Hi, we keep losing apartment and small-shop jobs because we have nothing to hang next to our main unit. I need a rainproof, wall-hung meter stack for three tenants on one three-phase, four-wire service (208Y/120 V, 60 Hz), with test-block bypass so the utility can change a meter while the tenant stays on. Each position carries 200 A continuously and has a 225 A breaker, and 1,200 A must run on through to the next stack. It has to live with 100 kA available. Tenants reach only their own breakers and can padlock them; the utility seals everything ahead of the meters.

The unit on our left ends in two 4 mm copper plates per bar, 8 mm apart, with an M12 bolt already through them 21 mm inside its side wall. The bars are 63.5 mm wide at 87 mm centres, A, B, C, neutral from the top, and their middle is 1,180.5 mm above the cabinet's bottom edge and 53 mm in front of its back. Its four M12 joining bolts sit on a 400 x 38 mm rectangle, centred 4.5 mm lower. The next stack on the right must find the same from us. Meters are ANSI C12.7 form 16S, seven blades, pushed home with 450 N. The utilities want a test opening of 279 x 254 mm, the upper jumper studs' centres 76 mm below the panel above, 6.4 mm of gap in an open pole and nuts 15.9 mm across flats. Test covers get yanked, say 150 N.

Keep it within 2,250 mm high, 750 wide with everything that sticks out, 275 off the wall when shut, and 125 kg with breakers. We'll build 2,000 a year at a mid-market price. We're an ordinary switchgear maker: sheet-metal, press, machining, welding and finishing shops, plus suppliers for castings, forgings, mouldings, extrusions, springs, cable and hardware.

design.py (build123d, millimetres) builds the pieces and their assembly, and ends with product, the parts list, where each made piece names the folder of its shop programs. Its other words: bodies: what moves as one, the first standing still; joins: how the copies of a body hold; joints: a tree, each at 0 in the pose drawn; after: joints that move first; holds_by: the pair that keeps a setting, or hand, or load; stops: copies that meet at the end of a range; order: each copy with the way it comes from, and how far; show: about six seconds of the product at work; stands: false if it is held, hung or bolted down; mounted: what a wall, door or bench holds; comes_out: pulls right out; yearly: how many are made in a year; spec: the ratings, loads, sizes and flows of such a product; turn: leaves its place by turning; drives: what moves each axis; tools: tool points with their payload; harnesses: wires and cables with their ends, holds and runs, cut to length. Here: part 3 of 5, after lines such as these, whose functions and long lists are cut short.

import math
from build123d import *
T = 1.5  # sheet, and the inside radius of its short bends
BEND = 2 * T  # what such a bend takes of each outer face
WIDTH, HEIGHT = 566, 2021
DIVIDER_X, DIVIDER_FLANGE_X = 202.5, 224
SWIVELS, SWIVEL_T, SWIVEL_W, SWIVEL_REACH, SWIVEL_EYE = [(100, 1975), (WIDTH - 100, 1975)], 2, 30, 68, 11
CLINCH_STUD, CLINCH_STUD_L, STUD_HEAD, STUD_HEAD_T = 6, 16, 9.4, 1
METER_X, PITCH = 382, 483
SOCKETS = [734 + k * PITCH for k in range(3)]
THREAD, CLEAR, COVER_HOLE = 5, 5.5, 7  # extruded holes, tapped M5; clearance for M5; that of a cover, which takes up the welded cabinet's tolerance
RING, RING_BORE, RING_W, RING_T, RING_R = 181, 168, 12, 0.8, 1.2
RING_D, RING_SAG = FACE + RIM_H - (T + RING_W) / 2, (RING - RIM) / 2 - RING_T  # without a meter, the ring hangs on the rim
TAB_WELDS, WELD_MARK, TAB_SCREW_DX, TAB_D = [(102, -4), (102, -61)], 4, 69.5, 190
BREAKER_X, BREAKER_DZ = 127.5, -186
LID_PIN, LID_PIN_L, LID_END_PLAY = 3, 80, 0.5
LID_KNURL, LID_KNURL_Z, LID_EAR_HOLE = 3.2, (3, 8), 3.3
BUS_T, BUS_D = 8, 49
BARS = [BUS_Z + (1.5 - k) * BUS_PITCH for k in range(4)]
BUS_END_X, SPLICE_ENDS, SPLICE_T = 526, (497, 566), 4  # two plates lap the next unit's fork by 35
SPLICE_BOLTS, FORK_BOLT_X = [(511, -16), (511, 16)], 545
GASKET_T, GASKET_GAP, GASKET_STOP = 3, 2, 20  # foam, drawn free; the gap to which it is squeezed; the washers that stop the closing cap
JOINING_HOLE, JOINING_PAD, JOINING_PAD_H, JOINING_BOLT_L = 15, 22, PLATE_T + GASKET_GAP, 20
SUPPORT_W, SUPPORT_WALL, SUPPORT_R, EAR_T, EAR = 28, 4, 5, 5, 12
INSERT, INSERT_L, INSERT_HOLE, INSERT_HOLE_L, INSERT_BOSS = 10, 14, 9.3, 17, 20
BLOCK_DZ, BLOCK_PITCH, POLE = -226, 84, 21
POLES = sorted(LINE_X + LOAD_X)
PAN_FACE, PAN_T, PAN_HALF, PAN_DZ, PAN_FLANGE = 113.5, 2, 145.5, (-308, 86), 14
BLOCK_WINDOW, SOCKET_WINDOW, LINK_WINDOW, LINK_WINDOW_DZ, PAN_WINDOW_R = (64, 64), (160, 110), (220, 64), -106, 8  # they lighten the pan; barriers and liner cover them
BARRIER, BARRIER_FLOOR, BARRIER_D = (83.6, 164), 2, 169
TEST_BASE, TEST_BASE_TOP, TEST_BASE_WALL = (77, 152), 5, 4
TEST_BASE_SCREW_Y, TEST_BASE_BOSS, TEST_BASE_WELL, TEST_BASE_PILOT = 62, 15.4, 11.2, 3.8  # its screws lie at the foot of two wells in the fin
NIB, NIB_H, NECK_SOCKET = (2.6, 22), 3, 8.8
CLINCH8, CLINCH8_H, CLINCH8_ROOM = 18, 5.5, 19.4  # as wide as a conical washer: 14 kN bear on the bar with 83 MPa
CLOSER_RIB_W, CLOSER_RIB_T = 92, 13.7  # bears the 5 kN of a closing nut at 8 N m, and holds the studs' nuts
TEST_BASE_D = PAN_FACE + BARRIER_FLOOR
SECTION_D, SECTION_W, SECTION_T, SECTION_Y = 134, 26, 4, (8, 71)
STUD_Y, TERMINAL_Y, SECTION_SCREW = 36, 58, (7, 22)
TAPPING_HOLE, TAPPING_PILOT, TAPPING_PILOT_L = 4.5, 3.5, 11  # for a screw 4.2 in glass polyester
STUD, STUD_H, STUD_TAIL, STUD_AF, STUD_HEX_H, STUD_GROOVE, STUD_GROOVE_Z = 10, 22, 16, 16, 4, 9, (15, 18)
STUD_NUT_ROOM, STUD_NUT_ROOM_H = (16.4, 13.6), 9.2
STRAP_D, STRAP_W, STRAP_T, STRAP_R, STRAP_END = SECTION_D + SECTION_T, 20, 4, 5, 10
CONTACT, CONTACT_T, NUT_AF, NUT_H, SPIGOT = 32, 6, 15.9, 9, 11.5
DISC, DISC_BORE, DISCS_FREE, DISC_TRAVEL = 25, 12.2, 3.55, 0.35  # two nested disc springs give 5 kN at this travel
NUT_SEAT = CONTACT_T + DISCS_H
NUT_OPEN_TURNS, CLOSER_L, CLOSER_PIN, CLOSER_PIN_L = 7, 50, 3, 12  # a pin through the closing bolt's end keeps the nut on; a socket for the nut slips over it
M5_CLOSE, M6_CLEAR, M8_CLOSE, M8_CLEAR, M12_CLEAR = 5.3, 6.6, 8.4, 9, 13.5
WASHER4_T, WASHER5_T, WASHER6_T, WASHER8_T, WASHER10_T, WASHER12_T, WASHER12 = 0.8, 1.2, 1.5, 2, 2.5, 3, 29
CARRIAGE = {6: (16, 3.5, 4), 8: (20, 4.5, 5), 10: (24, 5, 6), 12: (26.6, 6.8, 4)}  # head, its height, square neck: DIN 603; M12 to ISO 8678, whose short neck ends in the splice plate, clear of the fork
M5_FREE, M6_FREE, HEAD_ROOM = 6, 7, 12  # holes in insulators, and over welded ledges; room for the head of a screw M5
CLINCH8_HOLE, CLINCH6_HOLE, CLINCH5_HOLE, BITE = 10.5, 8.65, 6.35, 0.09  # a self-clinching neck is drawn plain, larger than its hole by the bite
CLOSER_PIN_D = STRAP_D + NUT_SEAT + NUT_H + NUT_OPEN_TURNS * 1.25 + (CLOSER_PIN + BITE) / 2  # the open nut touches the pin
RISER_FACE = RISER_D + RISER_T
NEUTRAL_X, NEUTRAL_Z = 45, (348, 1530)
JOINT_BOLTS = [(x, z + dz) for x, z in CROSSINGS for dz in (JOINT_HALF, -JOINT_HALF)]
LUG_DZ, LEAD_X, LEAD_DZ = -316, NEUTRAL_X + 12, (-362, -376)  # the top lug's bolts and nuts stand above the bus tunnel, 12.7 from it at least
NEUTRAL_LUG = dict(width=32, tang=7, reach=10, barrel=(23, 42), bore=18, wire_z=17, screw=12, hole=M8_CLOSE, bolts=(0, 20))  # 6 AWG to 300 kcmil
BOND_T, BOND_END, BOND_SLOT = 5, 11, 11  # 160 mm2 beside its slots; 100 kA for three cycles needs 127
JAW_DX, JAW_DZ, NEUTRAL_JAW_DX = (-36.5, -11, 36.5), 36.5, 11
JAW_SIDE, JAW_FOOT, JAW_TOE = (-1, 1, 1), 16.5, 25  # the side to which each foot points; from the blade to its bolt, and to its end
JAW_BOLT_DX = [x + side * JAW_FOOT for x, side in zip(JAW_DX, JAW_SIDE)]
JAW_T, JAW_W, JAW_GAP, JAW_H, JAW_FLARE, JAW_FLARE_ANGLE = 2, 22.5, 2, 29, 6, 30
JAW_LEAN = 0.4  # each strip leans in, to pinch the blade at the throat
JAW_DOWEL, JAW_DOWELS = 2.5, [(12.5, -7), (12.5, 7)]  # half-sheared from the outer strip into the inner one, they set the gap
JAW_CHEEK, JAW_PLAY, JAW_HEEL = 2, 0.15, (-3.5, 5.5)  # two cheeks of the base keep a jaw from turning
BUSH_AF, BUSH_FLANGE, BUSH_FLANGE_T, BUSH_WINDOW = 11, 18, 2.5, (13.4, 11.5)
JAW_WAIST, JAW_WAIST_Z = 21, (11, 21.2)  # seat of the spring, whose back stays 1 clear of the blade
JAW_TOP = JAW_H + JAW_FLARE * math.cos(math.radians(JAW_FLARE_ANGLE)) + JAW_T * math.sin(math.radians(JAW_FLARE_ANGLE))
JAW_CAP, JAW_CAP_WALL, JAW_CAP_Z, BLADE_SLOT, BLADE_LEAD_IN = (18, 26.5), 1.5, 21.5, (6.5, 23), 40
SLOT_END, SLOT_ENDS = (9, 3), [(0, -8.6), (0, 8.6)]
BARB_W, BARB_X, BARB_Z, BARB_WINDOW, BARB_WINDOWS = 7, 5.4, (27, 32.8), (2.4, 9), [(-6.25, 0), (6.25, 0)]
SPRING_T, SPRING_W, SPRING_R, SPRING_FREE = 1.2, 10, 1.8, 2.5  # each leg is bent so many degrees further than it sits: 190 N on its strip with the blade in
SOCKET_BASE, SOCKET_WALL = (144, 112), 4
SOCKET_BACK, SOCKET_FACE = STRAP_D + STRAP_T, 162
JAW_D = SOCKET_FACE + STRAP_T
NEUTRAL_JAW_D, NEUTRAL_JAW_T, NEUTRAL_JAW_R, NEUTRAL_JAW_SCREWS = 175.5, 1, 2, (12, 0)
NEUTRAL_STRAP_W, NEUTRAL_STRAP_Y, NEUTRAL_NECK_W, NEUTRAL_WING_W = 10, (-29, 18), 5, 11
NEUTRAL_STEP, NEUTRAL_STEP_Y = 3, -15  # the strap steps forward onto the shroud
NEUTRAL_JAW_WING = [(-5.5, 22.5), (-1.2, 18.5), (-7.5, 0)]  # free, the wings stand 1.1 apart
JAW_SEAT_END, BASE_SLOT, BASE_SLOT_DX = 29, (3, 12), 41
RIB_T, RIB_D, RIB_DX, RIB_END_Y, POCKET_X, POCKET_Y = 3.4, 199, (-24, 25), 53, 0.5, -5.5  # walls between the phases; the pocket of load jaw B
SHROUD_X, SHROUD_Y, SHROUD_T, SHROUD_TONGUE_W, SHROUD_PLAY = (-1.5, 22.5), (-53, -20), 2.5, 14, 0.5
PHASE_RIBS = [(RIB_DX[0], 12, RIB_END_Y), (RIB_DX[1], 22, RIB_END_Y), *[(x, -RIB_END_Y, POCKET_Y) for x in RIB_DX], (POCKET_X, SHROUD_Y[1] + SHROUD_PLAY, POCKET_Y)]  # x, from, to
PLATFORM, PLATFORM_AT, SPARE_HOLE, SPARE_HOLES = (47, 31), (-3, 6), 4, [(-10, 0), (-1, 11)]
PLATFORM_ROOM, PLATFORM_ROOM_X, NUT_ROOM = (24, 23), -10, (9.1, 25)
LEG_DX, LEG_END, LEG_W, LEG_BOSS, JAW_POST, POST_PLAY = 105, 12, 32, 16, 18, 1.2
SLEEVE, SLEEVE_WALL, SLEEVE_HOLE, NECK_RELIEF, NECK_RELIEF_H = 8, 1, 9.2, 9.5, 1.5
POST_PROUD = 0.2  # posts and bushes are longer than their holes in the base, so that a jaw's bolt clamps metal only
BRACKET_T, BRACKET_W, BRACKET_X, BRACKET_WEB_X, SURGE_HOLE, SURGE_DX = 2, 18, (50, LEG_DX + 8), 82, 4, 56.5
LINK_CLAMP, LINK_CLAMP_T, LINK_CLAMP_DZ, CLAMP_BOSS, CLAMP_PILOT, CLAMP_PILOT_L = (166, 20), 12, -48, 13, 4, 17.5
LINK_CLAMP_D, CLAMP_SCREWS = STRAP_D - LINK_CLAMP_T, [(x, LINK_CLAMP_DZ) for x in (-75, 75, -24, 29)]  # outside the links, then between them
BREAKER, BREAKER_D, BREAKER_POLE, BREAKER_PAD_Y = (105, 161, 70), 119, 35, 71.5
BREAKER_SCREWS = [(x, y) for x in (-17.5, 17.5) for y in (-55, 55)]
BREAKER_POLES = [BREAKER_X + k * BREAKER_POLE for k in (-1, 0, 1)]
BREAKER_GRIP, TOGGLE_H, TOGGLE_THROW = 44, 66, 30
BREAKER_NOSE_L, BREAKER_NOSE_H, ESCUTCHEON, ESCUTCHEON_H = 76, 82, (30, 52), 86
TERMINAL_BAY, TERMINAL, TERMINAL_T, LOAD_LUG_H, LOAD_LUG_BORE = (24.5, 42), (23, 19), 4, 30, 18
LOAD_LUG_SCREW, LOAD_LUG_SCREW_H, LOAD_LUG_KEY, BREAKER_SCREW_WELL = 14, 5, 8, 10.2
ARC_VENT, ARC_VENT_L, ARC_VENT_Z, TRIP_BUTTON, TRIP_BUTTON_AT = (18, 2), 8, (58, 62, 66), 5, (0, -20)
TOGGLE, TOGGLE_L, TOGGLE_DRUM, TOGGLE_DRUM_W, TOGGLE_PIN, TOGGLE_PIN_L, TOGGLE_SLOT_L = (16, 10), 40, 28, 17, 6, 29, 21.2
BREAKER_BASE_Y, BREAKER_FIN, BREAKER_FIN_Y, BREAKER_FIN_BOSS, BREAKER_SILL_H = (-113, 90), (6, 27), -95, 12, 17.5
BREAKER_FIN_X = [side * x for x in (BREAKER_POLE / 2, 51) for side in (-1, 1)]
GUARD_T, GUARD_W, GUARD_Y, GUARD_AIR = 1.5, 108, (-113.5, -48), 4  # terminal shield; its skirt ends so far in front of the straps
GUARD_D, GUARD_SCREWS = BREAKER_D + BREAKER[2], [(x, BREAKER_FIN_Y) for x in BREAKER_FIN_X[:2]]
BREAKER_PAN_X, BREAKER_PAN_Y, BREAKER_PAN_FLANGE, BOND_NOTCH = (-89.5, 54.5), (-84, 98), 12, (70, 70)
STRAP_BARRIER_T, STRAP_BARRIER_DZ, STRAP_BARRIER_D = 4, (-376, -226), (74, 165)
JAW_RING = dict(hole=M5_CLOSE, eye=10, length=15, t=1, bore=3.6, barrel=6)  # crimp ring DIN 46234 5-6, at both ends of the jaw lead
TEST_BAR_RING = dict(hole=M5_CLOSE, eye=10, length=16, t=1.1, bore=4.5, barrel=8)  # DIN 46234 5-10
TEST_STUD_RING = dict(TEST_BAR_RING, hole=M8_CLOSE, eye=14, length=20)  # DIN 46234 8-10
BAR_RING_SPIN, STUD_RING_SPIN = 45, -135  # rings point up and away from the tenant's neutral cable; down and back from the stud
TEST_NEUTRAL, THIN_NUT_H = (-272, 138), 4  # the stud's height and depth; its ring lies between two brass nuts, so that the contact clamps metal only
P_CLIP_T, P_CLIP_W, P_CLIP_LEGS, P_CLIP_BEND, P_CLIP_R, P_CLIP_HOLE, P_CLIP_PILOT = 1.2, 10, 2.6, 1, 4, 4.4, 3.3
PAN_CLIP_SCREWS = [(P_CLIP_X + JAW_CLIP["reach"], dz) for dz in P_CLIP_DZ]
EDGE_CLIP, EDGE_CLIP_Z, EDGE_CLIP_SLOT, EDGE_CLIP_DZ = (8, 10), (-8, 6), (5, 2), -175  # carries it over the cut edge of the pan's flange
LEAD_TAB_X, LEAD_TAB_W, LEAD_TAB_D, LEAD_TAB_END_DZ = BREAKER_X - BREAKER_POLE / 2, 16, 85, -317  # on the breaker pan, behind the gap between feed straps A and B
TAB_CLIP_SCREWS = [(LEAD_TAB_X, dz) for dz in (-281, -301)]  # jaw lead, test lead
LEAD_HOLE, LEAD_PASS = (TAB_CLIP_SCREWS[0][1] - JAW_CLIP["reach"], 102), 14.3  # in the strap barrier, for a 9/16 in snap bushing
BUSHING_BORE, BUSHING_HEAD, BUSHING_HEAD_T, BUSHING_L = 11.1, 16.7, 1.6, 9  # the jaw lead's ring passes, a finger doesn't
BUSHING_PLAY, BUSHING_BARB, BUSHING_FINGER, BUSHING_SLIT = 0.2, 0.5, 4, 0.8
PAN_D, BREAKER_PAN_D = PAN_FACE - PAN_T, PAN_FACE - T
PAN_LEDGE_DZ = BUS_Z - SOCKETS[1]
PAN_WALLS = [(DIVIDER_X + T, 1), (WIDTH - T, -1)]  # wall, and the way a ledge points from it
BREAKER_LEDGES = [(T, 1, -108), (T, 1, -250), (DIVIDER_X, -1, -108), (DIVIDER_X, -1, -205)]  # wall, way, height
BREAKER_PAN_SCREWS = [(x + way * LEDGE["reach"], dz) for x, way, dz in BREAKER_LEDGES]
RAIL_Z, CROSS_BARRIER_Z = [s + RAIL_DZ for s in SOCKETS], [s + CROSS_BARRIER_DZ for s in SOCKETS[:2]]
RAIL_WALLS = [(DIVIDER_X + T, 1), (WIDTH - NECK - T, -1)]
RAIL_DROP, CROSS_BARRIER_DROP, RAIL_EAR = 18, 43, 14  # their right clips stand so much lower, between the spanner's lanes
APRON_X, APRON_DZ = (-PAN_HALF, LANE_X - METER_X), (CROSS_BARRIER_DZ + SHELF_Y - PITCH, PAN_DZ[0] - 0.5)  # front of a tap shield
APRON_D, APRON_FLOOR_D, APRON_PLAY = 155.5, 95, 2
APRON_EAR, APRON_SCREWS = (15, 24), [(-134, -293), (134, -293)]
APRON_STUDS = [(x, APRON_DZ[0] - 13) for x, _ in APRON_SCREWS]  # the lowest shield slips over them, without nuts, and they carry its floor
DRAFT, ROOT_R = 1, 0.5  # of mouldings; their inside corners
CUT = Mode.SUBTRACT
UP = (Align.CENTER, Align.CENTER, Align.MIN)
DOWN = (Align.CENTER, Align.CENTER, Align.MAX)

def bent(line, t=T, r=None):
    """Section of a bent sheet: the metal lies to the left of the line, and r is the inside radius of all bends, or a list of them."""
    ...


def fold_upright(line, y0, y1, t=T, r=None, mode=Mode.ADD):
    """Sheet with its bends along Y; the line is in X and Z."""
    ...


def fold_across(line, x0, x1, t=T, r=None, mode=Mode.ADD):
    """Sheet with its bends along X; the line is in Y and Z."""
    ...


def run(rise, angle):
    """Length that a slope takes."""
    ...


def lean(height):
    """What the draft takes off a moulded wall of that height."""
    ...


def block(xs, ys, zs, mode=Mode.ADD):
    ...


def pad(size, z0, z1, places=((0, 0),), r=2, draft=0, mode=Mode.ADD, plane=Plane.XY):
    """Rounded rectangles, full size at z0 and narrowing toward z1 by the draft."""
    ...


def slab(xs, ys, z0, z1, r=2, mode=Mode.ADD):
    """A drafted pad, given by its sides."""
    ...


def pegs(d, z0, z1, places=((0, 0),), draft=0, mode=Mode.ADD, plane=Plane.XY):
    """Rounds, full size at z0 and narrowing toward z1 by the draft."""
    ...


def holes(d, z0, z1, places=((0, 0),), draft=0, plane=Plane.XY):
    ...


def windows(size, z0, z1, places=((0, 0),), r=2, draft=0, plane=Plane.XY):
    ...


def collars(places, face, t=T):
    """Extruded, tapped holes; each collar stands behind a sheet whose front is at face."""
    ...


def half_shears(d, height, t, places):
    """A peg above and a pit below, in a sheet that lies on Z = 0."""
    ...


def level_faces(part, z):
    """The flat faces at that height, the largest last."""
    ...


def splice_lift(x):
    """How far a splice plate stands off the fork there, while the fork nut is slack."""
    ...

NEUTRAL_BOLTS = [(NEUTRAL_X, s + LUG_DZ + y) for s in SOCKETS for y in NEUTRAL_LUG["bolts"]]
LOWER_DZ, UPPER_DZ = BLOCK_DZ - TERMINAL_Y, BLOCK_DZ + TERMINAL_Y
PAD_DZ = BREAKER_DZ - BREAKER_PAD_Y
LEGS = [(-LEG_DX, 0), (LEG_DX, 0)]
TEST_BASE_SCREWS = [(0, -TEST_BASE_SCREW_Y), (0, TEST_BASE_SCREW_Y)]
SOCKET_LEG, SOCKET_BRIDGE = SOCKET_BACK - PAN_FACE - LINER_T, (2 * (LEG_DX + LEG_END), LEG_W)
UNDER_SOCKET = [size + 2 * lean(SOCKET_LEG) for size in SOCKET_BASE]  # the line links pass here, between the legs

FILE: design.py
def make_socket_base():
    """Origin at the socket's centre, on the base's back."""
    face, foot = SOCKET_FACE - SOCKET_BACK, -SOCKET_LEG
    seat, platform, crest = (d - SOCKET_BACK for d in (JAW_D - POST_PROUD, NEUTRAL_JAW_D - SHROUD_T, RIB_D))
    ceiling, roof = face - SOCKET_WALL, platform - SOCKET_WALL
    upper, lower = [(x, JAW_DZ) for x in JAW_BOLT_DX], [(x, -JAW_DZ) for x in JAW_BOLT_DX]
    with BuildPart() as base:
        pad(SOCKET_BASE, 0, face, r=8, draft=DRAFT)
        pad(SOCKET_BRIDGE, foot, face, r=5, draft=DRAFT)
        windows(UNDER_SOCKET, foot, 0, r=8, draft=DRAFT)
        windows([size - 2 * SOCKET_WALL for size in SOCKET_BASE], 0, ceiling, r=4, draft=DRAFT)
        windows([size - 2 * SOCKET_WALL for size in SOCKET_BRIDGE], foot, ceiling, draft=DRAFT)
        # A boss in each leg carries a sleeve down to the pan
        pad((LEG_BOSS + SOCKET_WALL / 2, LEG_BOSS), ceiling, foot, [(side * (LEG_DX + SOCKET_WALL / 4), 0) for side in (-1, 1)], r=1, draft=DRAFT / 2)
        holes(SLEEVE_HOLE, foot, face, LEGS, draft=DRAFT / 2)
        windows(BASE_SLOT, ceiling, face, [(-BASE_SLOT_DX, 0), (BASE_SLOT_DX, 0)], r=0.5, draft=DRAFT)
        # Four bosses take the screws of the link clamp
        pegs(CLAMP_BOSS, 0, face, CLAMP_SCREWS[:2], draft=DRAFT)
        pegs(CLAMP_BOSS, ceiling, 0, CLAMP_SCREWS[2:], draft=DRAFT)
        holes(CLAMP_PILOT, 0, CLAMP_PILOT_L, CLAMP_SCREWS)
        # Each jaw has a seat between two cheeks; seat and lower cheek of a load jaw end at its link
        inner, outer = JAW_W / 2 + JAW_PLAY, JAW_W / 2 + JAW_PLAY + JAW_CHEEK
        for x, side in zip(JAW_DX, JAW_SIDE):
            heel, foot_x, whole = (sorted((x + side * JAW_HEEL[0], x + side * end)) for end in (JAW_HEEL[1], JAW_TOE, JAW_SEAT_END))
            for y, under, above in ((JAW_DZ, whole, whole), (-JAW_DZ, heel, foot_x)):
                slab(under, (y - outer, y + outer), face, seat, r=0.8)
                slab(under, (y - outer, y - inner), face, seat + 2 * JAW_T, r=0.8)
                slab(above, (y + inner, y + outer), face, seat + 2 * JAW_T, r=0.8)
        # A tube round each post, and a window that holds each bush by its flats
        pegs(JAW_POST + 2 * SOCKET_WALL, ceiling, 0, upper, draft=DRAFT)
        holes(JAW_POST + POST_PLAY, 0, seat, upper, draft=DRAFT)
        windows(BUSH_WINDOW, ceiling, face, lower, draft=DRAFT)
        # Walls between the phases; the neutral lead leaves through the gap in the left one
        for x, y0, y1 in PHASE_RIBS:
            pad((RIB_T, y1 - y0), face, crest, [(x, (y0 + y1) / 2)], r=1, draft=DRAFT)
        slab((RIB_DX[0] - RIB_T / 2, POCKET_X + RIB_T / 2), (POCKET_Y - RIB_T, POCKET_Y), face, crest, r=1)
        # Platform of the seventh jaw; one of its rooms holds two M5 nuts by their flats
        pad(PLATFORM, face, platform, [PLATFORM_AT], r=3, draft=DRAFT)
        for size, x in ((PLATFORM_ROOM, PLATFORM_ROOM_X), (NUT_ROOM, NEUTRAL_JAW_DX)):
            windows(size, ceiling, roof, [(x, PLATFORM_AT[1])], draft=DRAFT)
        holes(CLEAR, roof, platform, [(NEUTRAL_JAW_DX, y) for y in NEUTRAL_JAW_SCREWS], draft=DRAFT)
        holes(SPARE_HOLE, roof, platform, SPARE_HOLES, draft=DRAFT)
    return base.part


def make_link_clamp():
    """Screwed to the socket base behind the three line links, which their load links push backward in a fault. At a let-through of 45 kA peak it takes
    up to 800 N off a link, and leaves 135 MPa in it. Its bosses stop the screws once the links' epoxy coat is pinched. Origin behind the socket's centre."""
    top = LINK_CLAMP_T + STRAP_T
    with BuildPart() as clamp:
        pad(LINK_CLAMP, 0, LINK_CLAMP_T, [(0, LINK_CLAMP_DZ)], r=4, draft=DRAFT)
        pegs(CLAMP_BOSS, LINK_CLAMP_T, top, CLAMP_SCREWS, draft=DRAFT)
        holes(M5_FREE, top, 0, CLAMP_SCREWS, draft=DRAFT)
    return clamp.part


SLEEVE_L = SOCKET_FACE - PAN_FACE


def make_leg_sleeve():
    """Takes the socket screw's clamp, and earths the cover bracket to the pan, metal on metal."""
    with BuildPart() as sleeve:
        pegs(SLEEVE, 0, SLEEVE_L)
        holes(SLEEVE - 2 * SLEEVE_WALL, 0, SLEEVE_L)
    return sleeve.part


SHROUD_TONGUE_Z = NEUTRAL_JAW_D - SOCKET_FACE
SHROUD_H = SHROUD_TONGUE_Z + NEUTRAL_STEP


def shroud_hollow(mode=Mode.ADD):
    """Open to the left for the jaw's foot, and below for its link."""
    (left, right), (low, top) = SHROUD_X, SHROUD_Y
    slab((left - STRAP_W, right - SHROUD_T), (low + SHROUD_T, top - SHROUD_T), 0, SHROUD_H - SHROUD_T, mode=mode)
    slab((left - STRAP_W, JAW_BOLT_DX[1] + STRAP_W / 2 + SHROUD_PLAY), (low - STRAP_W, -JAW_DZ), 0, STRAP_T + SHROUD_PLAY, mode=mode)


def make_jaw_shroud():
    """Covers the bolt of load jaw B, and takes the push of the meter's blade on the seventh jaw. Origin at the socket's centre, on the base's face."""
    left, (low, top) = SHROUD_X[0], SHROUD_Y
    with BuildPart() as shroud:
        slab(SHROUD_X, SHROUD_Y, 0, SHROUD_H, r=1)
        slab((NEUTRAL_JAW_DX - SHROUD_TONGUE_W / 2, NEUTRAL_JAW_DX + SHROUD_TONGUE_W / 2), (top - 2 * SHROUD_T, PLATFORM_AT[1] + PLATFORM[1] / 2),
             SHROUD_TONGUE_Z - SHROUD_T, SHROUD_TONGUE_Z)
        slab((left + SHROUD_PLAY, left + RIB_T), (low + SHROUD_PLAY, top - SHROUD_PLAY), SHROUD_H, RIB_D - SOCKET_FACE, r=1)
        shroud_hollow(CUT)
        holes(CLEAR, SHROUD_TONGUE_Z, SHROUD_TONGUE_Z - SHROUD_T, [(NEUTRAL_JAW_DX, y) for y in NEUTRAL_JAW_SCREWS], draft=DRAFT)
    return shroud.part


# Jaws: origin under the blade on the jaw's seat, the foot toward +X
JAW_HALF = JAW_GAP / 2 + JAW_T
JAW_ROOT = JAW_HALF + JAW_LEAN
JAW_TIP = (JAW_HALF + JAW_FLARE * math.sin(math.radians(JAW_FLARE_ANGLE)), JAW_H + JAW_FLARE * math.cos(math.radians(JAW_FLARE_ANGLE)))
OUTER_JAW_LINE = [(-JAW_TIP[0], JAW_TIP[1]), (-JAW_HALF, JAW_H), (-JAW_ROOT, 0), (JAW_TOE, 0)]
INNER_JAW_LINE = [(JAW_TOE, 2 * JAW_T), (JAW_ROOT, 2 * JAW_T), (JAW_HALF, JAW_H), JAW_TIP]


def make_jaw(line):
    with BuildPart() as jaw:
        fold_upright(line, -JAW_W / 2, JAW_W / 2, JAW_T)
        for side in (-1, 1):
            block((-JAW_ROOT, JAW_ROOT), (side * JAW_WAIST / 2, side * JAW_W), JAW_WAIST_Z, CUT)
        holes(M6_CLEAR, 0, 2 * JAW_T, [(JAW_FOOT, 0)])
    return jaw.part


def make_outer_jaw():
    with BuildPart() as jaw:
        add(make_jaw(OUTER_JAW_LINE))
        half_shears(JAW_DOWEL, JAW_T / 2, JAW_T, JAW_DOWELS)
    return jaw.part


def make_inner_jaw():
    with BuildPart() as jaw:
        add(make_jaw(INNER_JAW_LINE))
        holes(JAW_DOWEL + 0.1, JAW_T, 2 * JAW_T, JAW_DOWELS)
    return jaw.part


# Lead-in, a hook that snaps past the strip's edge, a crest, and the knee that presses on the strip
SPRING_LEG = [(JAW_HALF + x, y) for x, y in ((1.4, 16.2), (-1, 13), (1.2, 8.7), (0.2, -0.5), (2.4, -JAW_WAIST / 2))]
SPRING_LINE = SPRING_LEG + [(-x, y) for x, y in reversed(SPRING_LEG)]


def make_jaw_spring():
    with BuildPart() as spring:
        extrude(Pos(0, 0, JAW_WAIST_Z[0]) * bent(SPRING_LINE, SPRING_T, SPRING_R), amount=SPRING_W, dir=(0, 0, 1))
    return spring.part


def make_jaw_cap():
    """Finger guard and blade guide; a barb in each side snaps under the flared tip of a strip, out of the blade's way."""
    inside = [size - 2 * JAW_CAP_WALL for size in JAW_CAP]
    top = JAW_TOP + JAW_CAP_WALL
    with BuildPart() as cap:
        pad(JAW_CAP, JAW_CAP_Z, top, r=3, draft=DRAFT)
        fillet(cap.edges().group_by(Axis.Z)[-1], 1.2)
        windows(inside, JAW_CAP_Z, JAW_TOP, r=1.6, draft=DRAFT)
        fillet(level_faces(cap, JAW_TOP)[-1].edges(), ROOT_R / 2)
        windows(BLADE_SLOT, top, JAW_TOP, r=1.5, draft=BLADE_LEAD_IN)
        windows(SLOT_END, top, JAW_TOP, SLOT_ENDS, r=0.5, draft=DRAFT)
        windows(BARB_WINDOW, top, BARB_Z[1], BARB_WINDOWS, r=0.5, draft=DRAFT)
        with BuildSketch(Plane.XZ):
            Polygon((inside[0] / 2, BARB_Z[0]), (inside[0] / 2, BARB_Z[1]), (BARB_X, BARB_Z[1]), (BARB_X, BARB_Z[1] - 0.8), align=None)
            mirror(about=Plane.YZ)
        extrude(amount=BARB_W / 2, both=True)
    return cap.part


def make_jaw_post():
    """Either end is relieved for the square neck of its bolt."""
    with BuildPart() as post:
        Cylinder(JAW_POST / 2, JAW_D - SOCKET_BACK, align=UP)
        chamfer(post.edges().filter_by(GeomType.CIRCLE), 0.4)
        holes(M6_CLEAR, 0, JAW_D - SOCKET_BACK)
        for z in (0, JAW_D - SOCKET_BACK - NECK_RELIEF_H):
            holes(NECK_RELIEF, z, z + NECK_RELIEF_H)
    return post.part


BUSH_H = BUSH_FLANGE_T + SOCKET_WALL + POST_PROUD


def make_jaw_bush():
    """Nut of a load jaw: its hexagon reaches through the socket base to the link, and its flange holds the jaw against the meter's pull."""
    with BuildPart() as bush:
        with BuildSketch():
            RegularPolygon(BUSH_AF / 2, 6, major_radius=False)
        extrude(amount=BUSH_H)
        pegs(BUSH_FLANGE, 0, BUSH_FLANGE_T)
        holes(6, 0, BUSH_H)  # tapped
    return bush.part


def make_seventh_jaw():
    """A stepped strap with two wings that grip the meter's neutral blade; origin under its terminal screw."""
    (low, top), half = NEUTRAL_STRAP_Y, NEUTRAL_STRAP_W / 2
    wing = [(x, z + NEUTRAL_STEP) for x, z in NEUTRAL_JAW_WING]
    with BuildPart() as jaw:
        fold_across([(low, NEUTRAL_STEP), (NEUTRAL_STEP_Y - run(NEUTRAL_STEP, 45), NEUTRAL_STEP), (NEUTRAL_STEP_Y, 0), (top, 0)], -half, half, NEUTRAL_JAW_T, NEUTRAL_JAW_R)
        fillet(jaw.edges().filter_by(Axis.Z), 1)
        block((-NEUTRAL_NECK_W / 2, NEUTRAL_NECK_W / 2), (-JAW_DZ, low), (NEUTRAL_STEP, NEUTRAL_STEP + NEUTRAL_JAW_T))
        fold_upright(wing + [(-x, z) for x, z in reversed(wing)], -JAW_DZ - NEUTRAL_WING_W / 2, NEUTRAL_WING_W / 2 - JAW_DZ, NEUTRAL_JAW_T, NEUTRAL_JAW_R)
        holes(M5_CLOSE, 0, NEUTRAL_JAW_T, [(0, y) for y in NEUTRAL_JAW_SCREWS])
    return jaw.part


def make_cover_bracket():
    """Takes the meter cover's screw and earths the meter's surge strap; origin at the socket's centre, on the base's face."""
    seat = TAB_D - SOCKET_FACE - BRACKET_T
    with BuildPart() as bracket:
        fold_upright([(BRACKET_X[0], seat), (BRACKET_WEB_X, seat), (BRACKET_WEB_X, 0), (BRACKET_X[1], 0)], -BRACKET_W / 2, BRACKET_W / 2, BRACKET_T)
        collars([(TAB_SCREW_DX, 0)], seat + BRACKET_T, BRACKET_T)
        holes(SURGE_HOLE, seat, seat + BRACKET_T, [(SURGE_DX, 0)])
        holes(CLEAR, 0, BRACKET_T, LEGS[1:])
    return bracket.part


def make_test_barrier():
    """Trough round a test block: it parts the phases, and lies between the live hardware and the pan."""
    height = BARRIER_D - PAN_FACE
    half = TEST_BASE[0] / 2 + ROOT_R + 0.2
    with BuildPart() as barrier:
        pad(BARRIER, 0, height, r=0.6, draft=0.5)
        with BuildSketch(Plane.XZ) as trough:
            Polygon((-half, BARRIER_FLOOR), (half, BARRIER_FLOOR), (half + lean(height), height), (-half - lean(height), height), align=None)
            fillet(trough.vertices().group_by(Axis.Y)[0], ROOT_R)
        extrude(amount=BARRIER[1], both=True, mode=CUT)
        holes(CLEAR, 0, BARRIER_FLOOR, TEST_BASE_SCREWS)
    return barrier.part


QUARTERS = [(x, way) for x in (-POLE, POLE) for way in (-1, 1)]
STUD_SEATS = [(x, way * STUD_Y) for x, way in QUARTERS]
SECTION_SCREWS = [(x + way * SECTION_SCREW[0], way * SECTION_SCREW[1]) for x, way in QUARTERS]


def make_test_base():
    """Two poles with a fin between them; origin under its middle."""
    face, crest = SECTION_D - TEST_BASE_D, BARRIER_D - TEST_BASE_D
    ceiling = face - TEST_BASE_TOP
    room = ((TEST_BASE[0] - 3 * TEST_BASE_WALL) / 2, TEST_BASE[1] - 2 * TEST_BASE_WALL)
    with BuildPart() as base:
        pad(TEST_BASE, 0, face, r=4, draft=DRAFT)
        windows(room, 0, ceiling, [(side * (room[0] + TEST_BASE_WALL) / 2, 0) for side in (-1, 1)], draft=DRAFT)
        pad((TEST_BASE[0] - TEST_BASE_WALL, CLOSER_RIB_W), ceiling, face - CLOSER_RIB_T, r=1, draft=DRAFT)
        pad((TEST_BASE_WALL, TEST_BASE[1] - 2), face, crest, r=1.2, draft=DRAFT)
        for z0, z1 in ((ceiling, 0), (face, crest)):
            pegs(TEST_BASE_BOSS, z0, z1, TEST_BASE_SCREWS, draft=DRAFT / 2)
        holes(TEST_BASE_WELL, crest, TEST_BASE_WALL, TEST_BASE_SCREWS, draft=DRAFT / 2)
        holes(CLEAR, 0, TEST_BASE_WALL, TEST_BASE_SCREWS, draft=DRAFT)
        # Nibs keep each section from turning, a square socket each closing bolt; the barrier's floor behind its head keeps it from backing out
        pad(NIB, face, face + NIB_H, [(x + side * (SECTION_W + NIB[0] + 0.4) / 2, way * STUD_Y) for x, way in QUARTERS for side in (-1, 1)], r=0.8, draft=DRAFT)
        windows((NECK_SOCKET, NECK_SOCKET), face - CLOSER_RIB_T, face, [(-POLE, 0), (POLE, 0)], r=0.8, draft=DRAFT)
        # A stud's washer and nut bear on the section alone; the nut is held by its flats, so that the stud is tightened and changed from the front
        holes(CLINCH8_ROOM, face, face - WASHER8_T - 1, STUD_SEATS, draft=DRAFT)
        windows(STUD_NUT_ROOM, face, face - STUD_NUT_ROOM_H, STUD_SEATS, r=3, draft=DRAFT)
        holes(M8_CLEAR, face - CLOSER_RIB_T, face, STUD_SEATS, draft=DRAFT)
        holes(TAPPING_PILOT, face, face - TAPPING_PILOT_L, SECTION_SCREWS)
        holes(CLINCH8_ROOM, ceiling, face, [(x, way * TERMINAL_Y) for x, way in QUARTERS], draft=DRAFT)
    return base.part


def make_test_section():
    """Upper or lower bus section of a pole; origin on the closing bolt."""
    with BuildPart() as section:
        pad((SECTION_W, SECTION_Y[1] - SECTION_Y[0]), 0, SECTION_T, [(0, sum(SECTION_Y) / 2)])
        holes(TAPPING_HOLE, 0, SECTION_T, [SECTION_SCREW])
        holes(M8_CLOSE, 0, SECTION_T, [(0, STUD_Y)])
        holes(CLINCH8_HOLE, 0, SECTION_T, [(0, TERMINAL_Y)])
    return section.part


def make_test_stud():
    """Takes the clip of a bypass jumper, 3.1 A/mm2 in its groove; its M8 tail draws the hexagon onto the section."""
    with BuildPart() as stud:
        pegs(STUD, 0, STUD_H)
        chamfer(stud.edges().sort_by(Axis.Z)[-1], 1)
        holes(STUD, *STUD_GROOVE_Z)
        pegs(STUD_GROOVE, *STUD_GROOVE_Z)
        hexagon(STUD_AF, 0, STUD_HEX_H)
        shank(8, STUD_TAIL)
    return stud.part


def make_contact_washer():
    with BuildPart() as washer:
        Cylinder(CONTACT / 2, CONTACT_T, align=UP)
        holes(SPIGOT + 0.1, 0, CONTACT_T)
        holes(SPIGOT + 2.5, 0, 1.2, draft=45)
    return washer.part


SPIGOT_END = 0.2 - DISC_TRAVEL


def make_closing_nut():
    """5/8 in across flats; its counterbore leads it onto the M8 thread. The spigot is flared behind the contact washer while the disc springs are free."""
    with BuildPart() as nut:
        hexagon(NUT_AF, NUT_SEAT, NUT_SEAT + NUT_H)
        pegs(SPIGOT, SPIGOT_END, NUT_SEAT)
        pegs(SPIGOT + 2.1, SPIGOT_END, SPIGOT_END + 1.05, draft=45)
        holes(8, SPIGOT_END, NUT_SEAT + NUT_H)
        holes(M8_CLEAR, SPIGOT_END, NUT_SEAT)
    return nut.part


def tap_shield(*floor):
    """Shuts the band under a meter pan: taps, risers and cross bus lie behind it, and its floor covers the steel below them.
    Two ears are screwed to the pan, and its top reaches back between the six straps. Floor is the end of its section; Z is from the cabinet's back."""
    (low, top), (ear_w, ear_l), seat, radius = APRON_DZ, APRON_EAR, PAN_FACE + GUARD_T, 2 * GUARD_T
    sides = [APRON_X[0], *(x + side * ear_w / 2 for x, _ in APRON_SCREWS for side in (-1, 1)), APRON_X[1]]
    with BuildPart() as shield:
        fold_across([(top + ear_l, seat), (top, seat), (top, APRON_D), (low, APRON_D), *floor], *APRON_X, GUARD_T, radius)
        for gap in zip(sides[::2], sides[1::2]):
            block(gap, (top - GUARD_T, top + ear_l), (PAN_FACE, seat + radius), CUT)
        slot = (STRAP_W + 2 * APRON_PLAY, 2 * (STRAP_D + STRAP_T + APRON_PLAY - seat))
        windows(slot, -top, GUARD_T - top, [(x - METER_X, seat) for x in POLES], plane=Plane.XZ)
        holes(TAPPING_HOLE, PAN_FACE, seat, APRON_SCREWS)
    return shield.part


def make_tap_shield():
    return tap_shield((APRON_DZ[0], APRON_FLOOR_D))


def make_lowest_tap_shield():
    """Its floor runs on under the risers' ends to the cabinet's back."""
    low, back = APRON_DZ[0], T + GUARD_T
    with BuildPart() as shield:
        add(tap_shield((low, back), (low - APRON_EAR[1], back)))
        holes(M6_FREE, T, back, APRON_STUDS)
    return shield.part


# ================================================================ Breaker seats: origin behind the breaker's middle

BREAKER_PAN_HOLES = [(x - BREAKER_X, dz - BREAKER_DZ) for x, dz in BREAKER_PAN_SCREWS]


def make_breaker_pan():
    """At the middle position a spanner reaches the neutral's joint, and the bond strap comes out, through the notch.
    A tab on the lower flange carries the neutral leads' clips, well behind the feed straps."""
    (low, top), tab_x, tab = BREAKER_PAN_Y, LEAD_TAB_X - BREAKER_X, LEAD_TAB_D - BREAKER_PAN_D
    with BuildPart() as pan:
        fold_across([(top, -BREAKER_PAN_FLANGE), (top, T), (low, T), (low, -BREAKER_PAN_FLANGE)], *BREAKER_PAN_X)
        fold_across([(low, -BREAKER_PAN_FLANGE), (low, tab), (LEAD_TAB_END_DZ - BREAKER_DZ, tab)], tab_x - LEAD_TAB_W / 2, tab_x + LEAD_TAB_W / 2)
        fillet(pan.edges().filter_by(Axis.Z).group_by(Axis.Y)[0], BEND)
        holes(P_CLIP_PILOT, tab - T, tab, [(x - BREAKER_X, dz - BREAKER_DZ) for x, dz in TAB_CLIP_SCREWS])
        windows(BOND_NOTCH, 0, T, [(BREAKER_PAN_X[0], BARS[3] - SOCKETS[1] - BREAKER_DZ)], r=PAN_WINDOW_R / 2)
        holes(M5_FREE, 0, T, BREAKER_PAN_HOLES)
        holes(CLINCH5_HOLE, 0, T, BREAKER_SCREWS)
    return pan.part


def make_breaker_base():
    """Insulates the breaker from the pan; four fins and a sill wall in the ends of the feed straps."""
    height, crest = BREAKER_D - PAN_FACE, GUARD_D - PAN_FACE
    with BuildPart() as base:
        pad((BREAKER[0] + 4, BREAKER_BASE_Y[1] - BREAKER_BASE_Y[0]), 0, height, [(0, sum(BREAKER_BASE_Y) / 2)], r=4, draft=DRAFT)
        pad(BREAKER_FIN, height, crest, [(x, BREAKER_FIN_Y) for x in BREAKER_FIN_X], draft=DRAFT)
        pad((2 * BREAKER_FIN_X[-1], SUPPORT_WALL), height, BREAKER_SILL_H, [(0, BREAKER_FIN_Y)], r=1, draft=DRAFT)
        pegs(BREAKER_FIN_BOSS, height, crest, GUARD_SCREWS, draft=DRAFT)
        holes(TAPPING_PILOT, crest, crest - TAPPING_PILOT_L - GUARD_T, GUARD_SCREWS)
        holes(M5_FREE, 0, height, BREAKER_SCREWS, draft=DRAFT)
        holes(HEAD_ROOM, 0, height, BREAKER_PAN_HOLES[2:], draft=DRAFT)
    return base.part


def make_terminal_shield():
    """Keeps fingers and tools from the breaker's line terminals, which stay live when it is off."""
    (low, top), skirt = GUARD_Y, STRAP_D + STRAP_T + GUARD_AIR - GUARD_D
    with BuildPart() as shield:
        fold_across([(low, skirt), (low, 0), (top, 0)], -GUARD_W / 2, GUARD_W / 2, GUARD_T, 2 * GUARD_T)
        holes(TAPPING_HOLE, 0, GUARD_T, GUARD_SCREWS)
    return shield.part


# ================================================================ Bought units and standard parts

PAD_H = STRAP_D - BREAKER_D
POLE_DX = [k * BREAKER_POLE for k in (-1, 0, 1)]


def make_breaker_case():
    with BuildPart() as case:
        pad(BREAKER[:2], 0, BREAKER[2])
        pad((BREAKER[0] - 2, BREAKER_NOSE_L), BREAKER[2], BREAKER_NOSE_H, r=3, draft=3)
        pad(ESCUTCHEON, BREAKER_NOSE_H, ESCUTCHEON_H)
        windows(TERMINAL_BAY, PAD_H - TERMINAL_T, BREAKER[2], [(x, side * BREAKER[1] / 2) for x in POLE_DX for side in (-1, 1)], r=1)
        holes(M8_CLEAR, 4, PAD_H, [(x, -BREAKER_PAD_Y) for x in POLE_DX])
        holes(CLEAR, 0, BREAKER[2], BREAKER_SCREWS)
        holes(BREAKER_SCREW_WELL, BREAKER_GRIP, BREAKER[2], BREAKER_SCREWS)
        # The arc chutes vent upward, into the lugs' bays and away from the toggle
        bay = (TERMINAL_BAY[1] - BREAKER[1]) / 2
        windows(ARC_VENT, bay, bay + ARC_VENT_L, [(x, z) for x in POLE_DX for z in ARC_VENT_Z], r=0.5, plane=Plane.XZ)
        pegs(TRIP_BUTTON, ESCUTCHEON_H, ESCUTCHEON_H + 1, [TRIP_BUTTON_AT])
        windows((TOGGLE_DRUM_W + 1, TOGGLE_SLOT_L), TOGGLE_H, ESCUTCHEON_H, r=0.5)
        for d, length in ((TOGGLE_DRUM + 1, TOGGLE_DRUM_W + 1), (TOGGLE_PIN + 0.2, TOGGLE_PIN_L + 1)):
            holes(d, -length / 2, length / 2, [(0, TOGGLE_H)], plane=Plane.YZ)
    return case.part


def make_breaker_terminals():
    lugs, top = [(x, BREAKER_PAD_Y - 1) for x in POLE_DX], PAD_H + LOAD_LUG_H + LOAD_LUG_SCREW_H
    with BuildPart() as terminals:
        pad(TERMINAL, PAD_H - TERMINAL_T, PAD_H, [(x, 0.5 - BREAKER_PAD_Y) for x in POLE_DX], r=1)
        holes(8, 0, PAD_H, [(x, -BREAKER_PAD_Y) for x in POLE_DX])
        pad(TERMINAL, PAD_H - TERMINAL_T, PAD_H + LOAD_LUG_H, lugs, r=1)
        pegs(LOAD_LUG_SCREW, PAD_H + LOAD_LUG_H, top, lugs)
        with BuildSketch(Plane.XY.offset(top)):
            with Locations(*lugs):
                RegularPolygon(LOAD_LUG_KEY / 2, 6, major_radius=False)
        extrude(amount=-LOAD_LUG_KEY, mode=CUT)
        holes(LOAD_LUG_BORE, -BREAKER[1], 0, [(x, PAD_H + LOAD_LUG_H / 3) for x in POLE_DX], plane=Plane.XZ)
    return terminals.part


def make_breaker_toggle():
    with BuildPart() as toggle:
        pegs(TOGGLE_DRUM, -TOGGLE_DRUM_W / 2, TOGGLE_DRUM_W / 2, plane=Plane.YZ)
        pegs(TOGGLE_PIN, -TOGGLE_PIN_L / 2, TOGGLE_PIN_L / 2, plane=Plane.YZ)
        pad(TOGGLE, 0, TOGGLE_L, r=1)
        fillet(toggle.edges().group_by(Axis.Z)[-1], 0.8)
    return toggle.part


def hexagon(af, z0, z1):
    """Hexagon with its upper corners turned off."""
    corner = af / math.sqrt(3)
    with BuildPart() as head:
        with BuildSketch(Plane.XY.offset(z0)):
            RegularPolygon(corner, 6)
        extrude(amount=z1 - z0)
        with Locations((0, 0, z0)):
            Cone(af / 2 - 0.1 + z1 - z0, af / 2 - 0.1, z1 - z0, align=UP, mode=Mode.INTERSECT)
    add(head.part)


def shank(d, length, pointed=False):
    tip, point = (0.1 * d, 0.8 * d) if pointed else (d / 2 - 0.6, 0.6)
    with BuildSketch(Plane.XZ) as half:
        Polygon((0, -length), (tip, -length), (d / 2, point - length), (d / 2, 0), (0, 0), align=None)
    revolve(half.sketch, Axis.Z)

def dome(d, rim, height, z=0):
    with BuildSketch(Plane.XZ) as half:
        with BuildLine():
            Polyline((0, z + height), (0, z), (d / 2, z), (d / 2, z + rim))
            TangentArc((0, z + height), (d / 2, z + rim), tangent=(1, 0))
        make_face()
    revolve(half.sketch, Axis.Z)


def make_screw(d, length, head, rim, height, pointed=False):
    """Pan or truss head with a cross recess."""
    with BuildPart() as screw:
        shank(d, length, pointed)
        dome(head, rim, height)
        block((-d / 2, d / 2), (-0.5, 0.5), (height - 2.2, height), CUT)
        block((-0.5, 0.5), (-d / 2, d / 2), (height - 2.2, height), CUT)
    return screw.part


def make_pan_screw(length):
    return make_screw(5, length, 9.5, 2.2, 3.7)


def make_tapping_screw(d, length):
    return make_screw(d, length, *{4.2: (8, 2, 3.5), 4.8: (9.1, 2.6, 4)}[d], pointed=True)


def make_cover_screw():
    return make_screw(THREAD, 10, 14, 0.8, 3.4)


def make_sealing_screw():
    """Slotted washer head, cross-drilled for the seal wire."""
    with BuildPart() as screw:
        shank(5, 8)
        pegs(11.5, 0, 1)
        dome(9.5, 3.4, 4.6, z=1)
        block((-5, 5), (-0.6, 0.6), (4.2, 6), CUT)
        holes(1.8, -5, 5, [(0, 2.6)], plane=Plane.XZ)
    return screw.part


def make_hex_bolt(length):
    with BuildPart() as bolt:
        shank(8, length)
        hexagon(13, 0, 5.3)
    return bolt.part


def make_joining_bolt():
    """Serrated flange head, cross-drilled for the seal wire."""
    with BuildPart() as bolt:
        shank(12, JOINING_BOLT_L)
        hexagon(16, 0, 11.5)
        pegs(26.6, 0, 1.8)
        holes(2, -10, 10, [(0, 8)], plane=Plane.XZ)
    return bolt.part


def make_carriage_bolt(d, length):
    head, height, neck = CARRIAGE[d]
    with BuildPart() as bolt:
        shank(d, length)
        dome(head, 0.5, height)
        Box(d, d, neck, align=DOWN)
    return bolt.part


def make_closing_bolt():
    """Cross-drilled near its end for the pin that stops the closing nut."""
    with BuildPart() as bolt:
        add(make_carriage_bolt(8, CLOSER_L))
        holes(CLOSER_PIN, -8, 8, [(0, SECTION_D - CLOSER_RIB_T - CLOSER_PIN_D)], plane=Plane.XZ)
    return bolt.part


def make_flanged_screw(length):
    with BuildPart() as screw:
        shank(6, length)
        pegs(13.6, 0, 1.2)
        dome(10, 1.4, 3.3)
        with BuildSketch(Plane.XY.offset(3.3)):
            RegularPolygon(2, 6, major_radius=False)
        extrude(amount=-2.3, mode=CUT)
    return screw.part


def make_threaded_insert():
    with BuildPart() as insert:
        shank(INSERT, INSERT_L)
        holes(6, -INSERT_L, 0)
    return insert.part


def make_set_screw(d, length):
    with BuildPart() as screw:
        shank(d, length)
        with BuildSketch():
            RegularPolygon(d / 4, 6, major_radius=False)
        extrude(amount=-0.39 * length, mode=CUT)
    return screw.part


def make_nut(d, af, height, flange=None):
    with BuildPart() as nut:
        hexagon(af, 0, height)
        if flange:
            pegs(flange, 0, 1.1)
        holes(d, 0, height)
    return nut.part


def make_weld_nut():
    """Its pilot centres it in the sheet's hole."""
    with BuildPart() as nut:
        hexagon(19, 0, 10)
        pegs(14.8, 0, -1.25)
        holes(12, -1.25, 10)
    return nut.part


def make_lock_nut():
    with BuildPart() as nut:
        hexagon(10, 0, 5.2)
        pegs(9.4, 5.2, 7, draft=20)
        holes(6, 0, 7)
    return nut.part


def make_clinch_nut(d, body, height, neck, neck_l):
    with BuildPart() as nut:
        pegs(body, 0, height)
        pegs(neck, -neck_l, 0)
        holes(d, -neck_l, height)
    return nut.part


def make_washer(bore, d, t):
    """Plain, or a spring washer as pressed flat."""
    with BuildPart() as washer:
        pegs(d, 0, t)
        holes(bore, 0, t)
    return washer.part


def make_stud(d, length):
    with BuildPart() as stud:
        pegs(d, 0, length)
        chamfer(stud.edges().sort_by(Axis.Z)[-1], d / 10)
    return stud.part


def make_knurled_pin():
    """The straight knurl near one end cuts into the lid's boss."""
    tooth = 0.4
    with BuildPart() as pin:
        add(make_stud(LID_PIN, LID_PIN_L))
        with BuildSketch(Plane.XY.offset(LID_KNURL_Z[0])):
            with PolarLocations(LID_KNURL / 2 - tooth, 12):
                RegularPolygon(tooth, 4)
        extrude(amount=LID_KNURL_Z[1] - LID_KNURL_Z[0])
    return pin.part


def make_headed_stud():
    """Origin under its head; the serrated neck bites into its hole."""
    with BuildPart() as stud:
        add(make_stud(CLINCH_STUD, CLINCH_STUD_L))
        pegs(CLINCH_STUD + BITE, 0, SWIVEL_T - 0.5)
        pegs(STUD_HEAD, 0, -STUD_HEAD_T)
    return stud.part


def make_blind_rivet(grip):
    with BuildPart() as rivet:
        dome(8.4, 0.6, 1.7)
        pegs(4, -grip, 0)
        pegs(5.8, -grip, -grip - 3.5, draft=12)
        holes(2.4, -1, 2)
    return rivet.part


def make_p_clip(bore, reach):
    """A band closed round the lead, which runs along Y; the screw is toward +X."""
    loop, bend = (bore + P_CLIP_T) / 2, P_CLIP_BEND + P_CLIP_T / 2
    middle, upper, end = loop + P_CLIP_T / 2, P_CLIP_LEGS - P_CLIP_T / 2, reach + P_CLIP_W / 2
    fall = math.degrees(math.asin((middle - upper - bend) / (loop + bend)))
    knee = (loop + bend) * math.cos(math.radians(fall))
    with BuildPart() as clip:
        with BuildLine(Plane.XZ) as path:
            Line((end, P_CLIP_T / 2), (0, P_CLIP_T / 2))
            CenterArc((0, middle), loop, -90, -270 - fall)
            CenterArc((knee, upper + bend), bend, 180 - fall, 90 + fall)
            Line((knee, upper), (end, upper))
        with BuildSketch(Plane(origin=(end, 0, P_CLIP_T / 2), x_dir=(0, 1, 0), z_dir=(-1, 0, 0))):
            Rectangle(P_CLIP_W, P_CLIP_T)
        sweep(path=path.line)
        holes(P_CLIP_HOLE, 0, P_CLIP_LEGS, [(reach, 0)])
        fillet(clip.edges().filter_by(Axis.Z).group_by(Axis.X)[-1], P_CLIP_R)
    return clip.part


def make_edge_clip():
    """Pushed onto a sheet's edge, which runs along Y at Z = 0; a cable tie passes under its bridge."""
    (width, length), (low, top) = EDGE_CLIP, EDGE_CLIP_Z
    with BuildPart() as clip:
        pad(EDGE_CLIP, low, top, r=1)
        fillet(clip.edges().group_by(Axis.Z)[-1], ROOT_R)
        block((-PAN_T / 2, PAN_T / 2), (-length, length), (low, 0), CUT)
        chamfer(clip.edges().filter_by(Axis.Y).group_by(Axis.Z)[0].sort_by(Axis.X)[1:3], PAN_T / 2)
        windows(EDGE_CLIP_SLOT, -width, width, [(0, top / 2)], r=ROOT_R, plane=Plane.YZ)
    return clip.part


def make_snap_bushing():
    """Origin under its head; the barbs of two fingers snap behind the panel."""
    body, catch = LEAD_PASS - BUSHING_PLAY, -STRAP_BARRIER_T - BUSHING_PLAY
    with BuildPart() as bushing:
        with BuildSketch(Plane.XZ):
            Polygon((0, -BUSHING_L), (body / 2, -BUSHING_L), (LEAD_PASS / 2 + BUSHING_BARB, catch), (0, catch), align=None)
        revolve(axis=Axis.Z)
        block((-BUSHING_FINGER / 2, BUSHING_FINGER / 2), (-body, body), (-BUSHING_L, 0), Mode.INTERSECT)
        pegs(body, 0, -BUSHING_L)
        pegs(BUSHING_HEAD, 0, BUSHING_HEAD_T)
        holes(BUSHING_BORE, -BUSHING_L, BUSHING_HEAD_T)
        fillet(bushing.edges().filter_by(GeomType.CIRCLE).group_by(SortBy.RADIUS)[0], BUSHING_HEAD_T / 2)
        for side in (-1, 1):
            block((side * BUSHING_FINGER / 2, side * (BUSHING_FINGER / 2 + BUSHING_SLIT)), (-body, body), (-BUSHING_L, 0), CUT)
    return bushing.part


def make_ring_terminal(hole, eye, length, t, bore, barrel):
    """The wire leaves along +X."""
    axis = [(0, t + bore / 2)]
    with BuildPart() as terminal:
        pegs(eye, 0, t)
        block((0, length - barrel), (-bore / 2, bore / 2), (0, t))
        pegs(bore + 2 * t, length - barrel, length, axis, plane=Plane.YZ)
        holes(bore, length - barrel, length, axis, plane=Plane.YZ)
        holes(hole, 0, t)
    return terminal.part


# ================================================================ Assembly

FORWARD, BACKWARD, LEFTWARD, RIGHTWARD = Rot(0, 0, 0), Rot(180, 0, 0), Rot(0, -90, 0), Rot(0, 90, 0)
DOWNWARD = Rot(0, 0, 90) * LEFTWARD


def point(x, z, d):
    return [x, -d, z]


def at(x, z, d, facing=FORWARD, spin=0):
    """Stands a piece up in the cabinet, its Z the way it faces."""
    return Location(point(x, z, d), (90, 0, 0)) * facing * Rot(0, 0, spin)


def toward(side):
    """The spin that turns a piece's X to that side."""
    return 0 if side > 0 else 180


LEDGES = [(x, way, s + dz) for s in SOCKETS for x, way, dz in BREAKER_LEDGES]
PAN_LEDGES = [(x, way, s + PAN_LEDGE_DZ) for s in SOCKETS for x, way in PAN_WALLS]
CLIPS = [(x, way, z - drop * (way < 0)) for heights, drop in ((RAIL_Z, RAIL_DROP), (CROSS_BARRIER_Z, CROSS_BARRIER_DROP)) for z in heights for x, way in RAIL_WALLS]
SPLICE_BACK, SPLICE_FACE, FORK_LIFT = BUS_D - SPLICE_T, BUS_D + BUS_T + SPLICE_T, splice_lift(FORK_BOLT_X + WASHER12 / 2)
JOINT_SEATS = [(x, z, RISER_FACE + STRAP_T * (k == 0) + BOND_T * (x == NEUTRAL_X)) for k, (x, z) in enumerate(JOINT_BOLTS)]
NEUTRAL_SEATS = [(x, z, RISER_FACE + NEUTRAL_LUG["tang"]) for x, z in NEUTRAL_BOLTS]
TERMINALS = [(x, s + dz) for s in SOCKETS for xs, dz in ((POLES, UPPER_DZ), (POLES, LOWER_DZ), (BREAKER_POLES, PAD_DZ)) for x in xs]
SECTIONS = [(x, s + BLOCK_DZ, way) for s in SOCKETS for x in POLES for way in (1, -1)]
CLOSERS = [(x, s + BLOCK_DZ) for s in SOCKETS for x in POLES]
JAWS = [at(METER_X + x, s + dz, JAW_D, spin=toward(side)) for s in SOCKETS for dz in (JAW_DZ, -JAW_DZ) for x, side in zip(JAW_DX, JAW_SIDE)]
RINGS = [at(METER_X, s - RING_SAG, RING_D) for s in SOCKETS[:2]] + [at(METER_X, SOCKETS[2] - RING_SAG, RING_D + RING_W, Rot(0, 180, 0), 3)]
SWIVEL_WASHER_T, WAVE_T = 1, 0.5  # two washers hold a bracket clear of the rain cap's skirt
CAP_X = WIDTH + GASKET_GAP
BARRIER_X = DIVIDER_X + T + STRAP_BARRIER_T
TEST_STUD_SEATS = [at(DIVIDER_X + T, s + TEST_NEUTRAL[0], TEST_NEUTRAL[1], LEFTWARD) for s in SOCKETS]
STUD_RINGS = [seat * Pos(0, 0, THIN_NUT_H) * Rot(0, 0, STUD_RING_SPIN) for seat in TEST_STUD_SEATS]
STUD_RING_FACES = [place * Pos(0, 0, TEST_STUD_RING["t"]) for place in STUD_RINGS]
STUD_BACKS = [at(x, z + way * STUD_Y, SECTION_D, BACKWARD) for x, z, way in SECTIONS]
JAW_RINGS = [at(METER_X + NEUTRAL_JAW_DX, s, NEUTRAL_JAW_D + NEUTRAL_JAW_T, spin=180) for s in SOCKETS]
JAW_BAR_RINGS, TEST_BAR_RINGS = ([at(LEAD_X, s + dz, RISER_FACE, spin=BAR_RING_SPIN) for s in SOCKETS] for dz in LEAD_DZ)
JAW_RING_FACES = [place * Pos(0, 0, JAW_RING["t"]) for place in JAW_RINGS]
BAR_RING_FACES = [place * Pos(0, 0, ring["t"]) for pair in zip(JAW_BAR_RINGS, TEST_BAR_RINGS) for place, ring in zip(pair, (JAW_RING, TEST_BAR_RING))]
JAW_CLIPS = [place for s in SOCKETS for place in [at(x, s + dz, PAN_FACE) for x, dz in PAN_CLIP_SCREWS] + [at(x, s + dz, LEAD_TAB_D, spin=90) for x, dz in TAB_CLIP_SCREWS[:1]]]
TEST_CLIPS = [at(x, s + dz, LEAD_TAB_D, spin=90) for s in SOCKETS for x, dz in TAB_CLIP_SCREWS[1:]]
EDGE_CLIPS = [at(METER_X - PAN_HALF + PAN_T / 2, s + EDGE_CLIP_DZ, PAN_D + PAN_FLANGE) for s in SOCKETS]
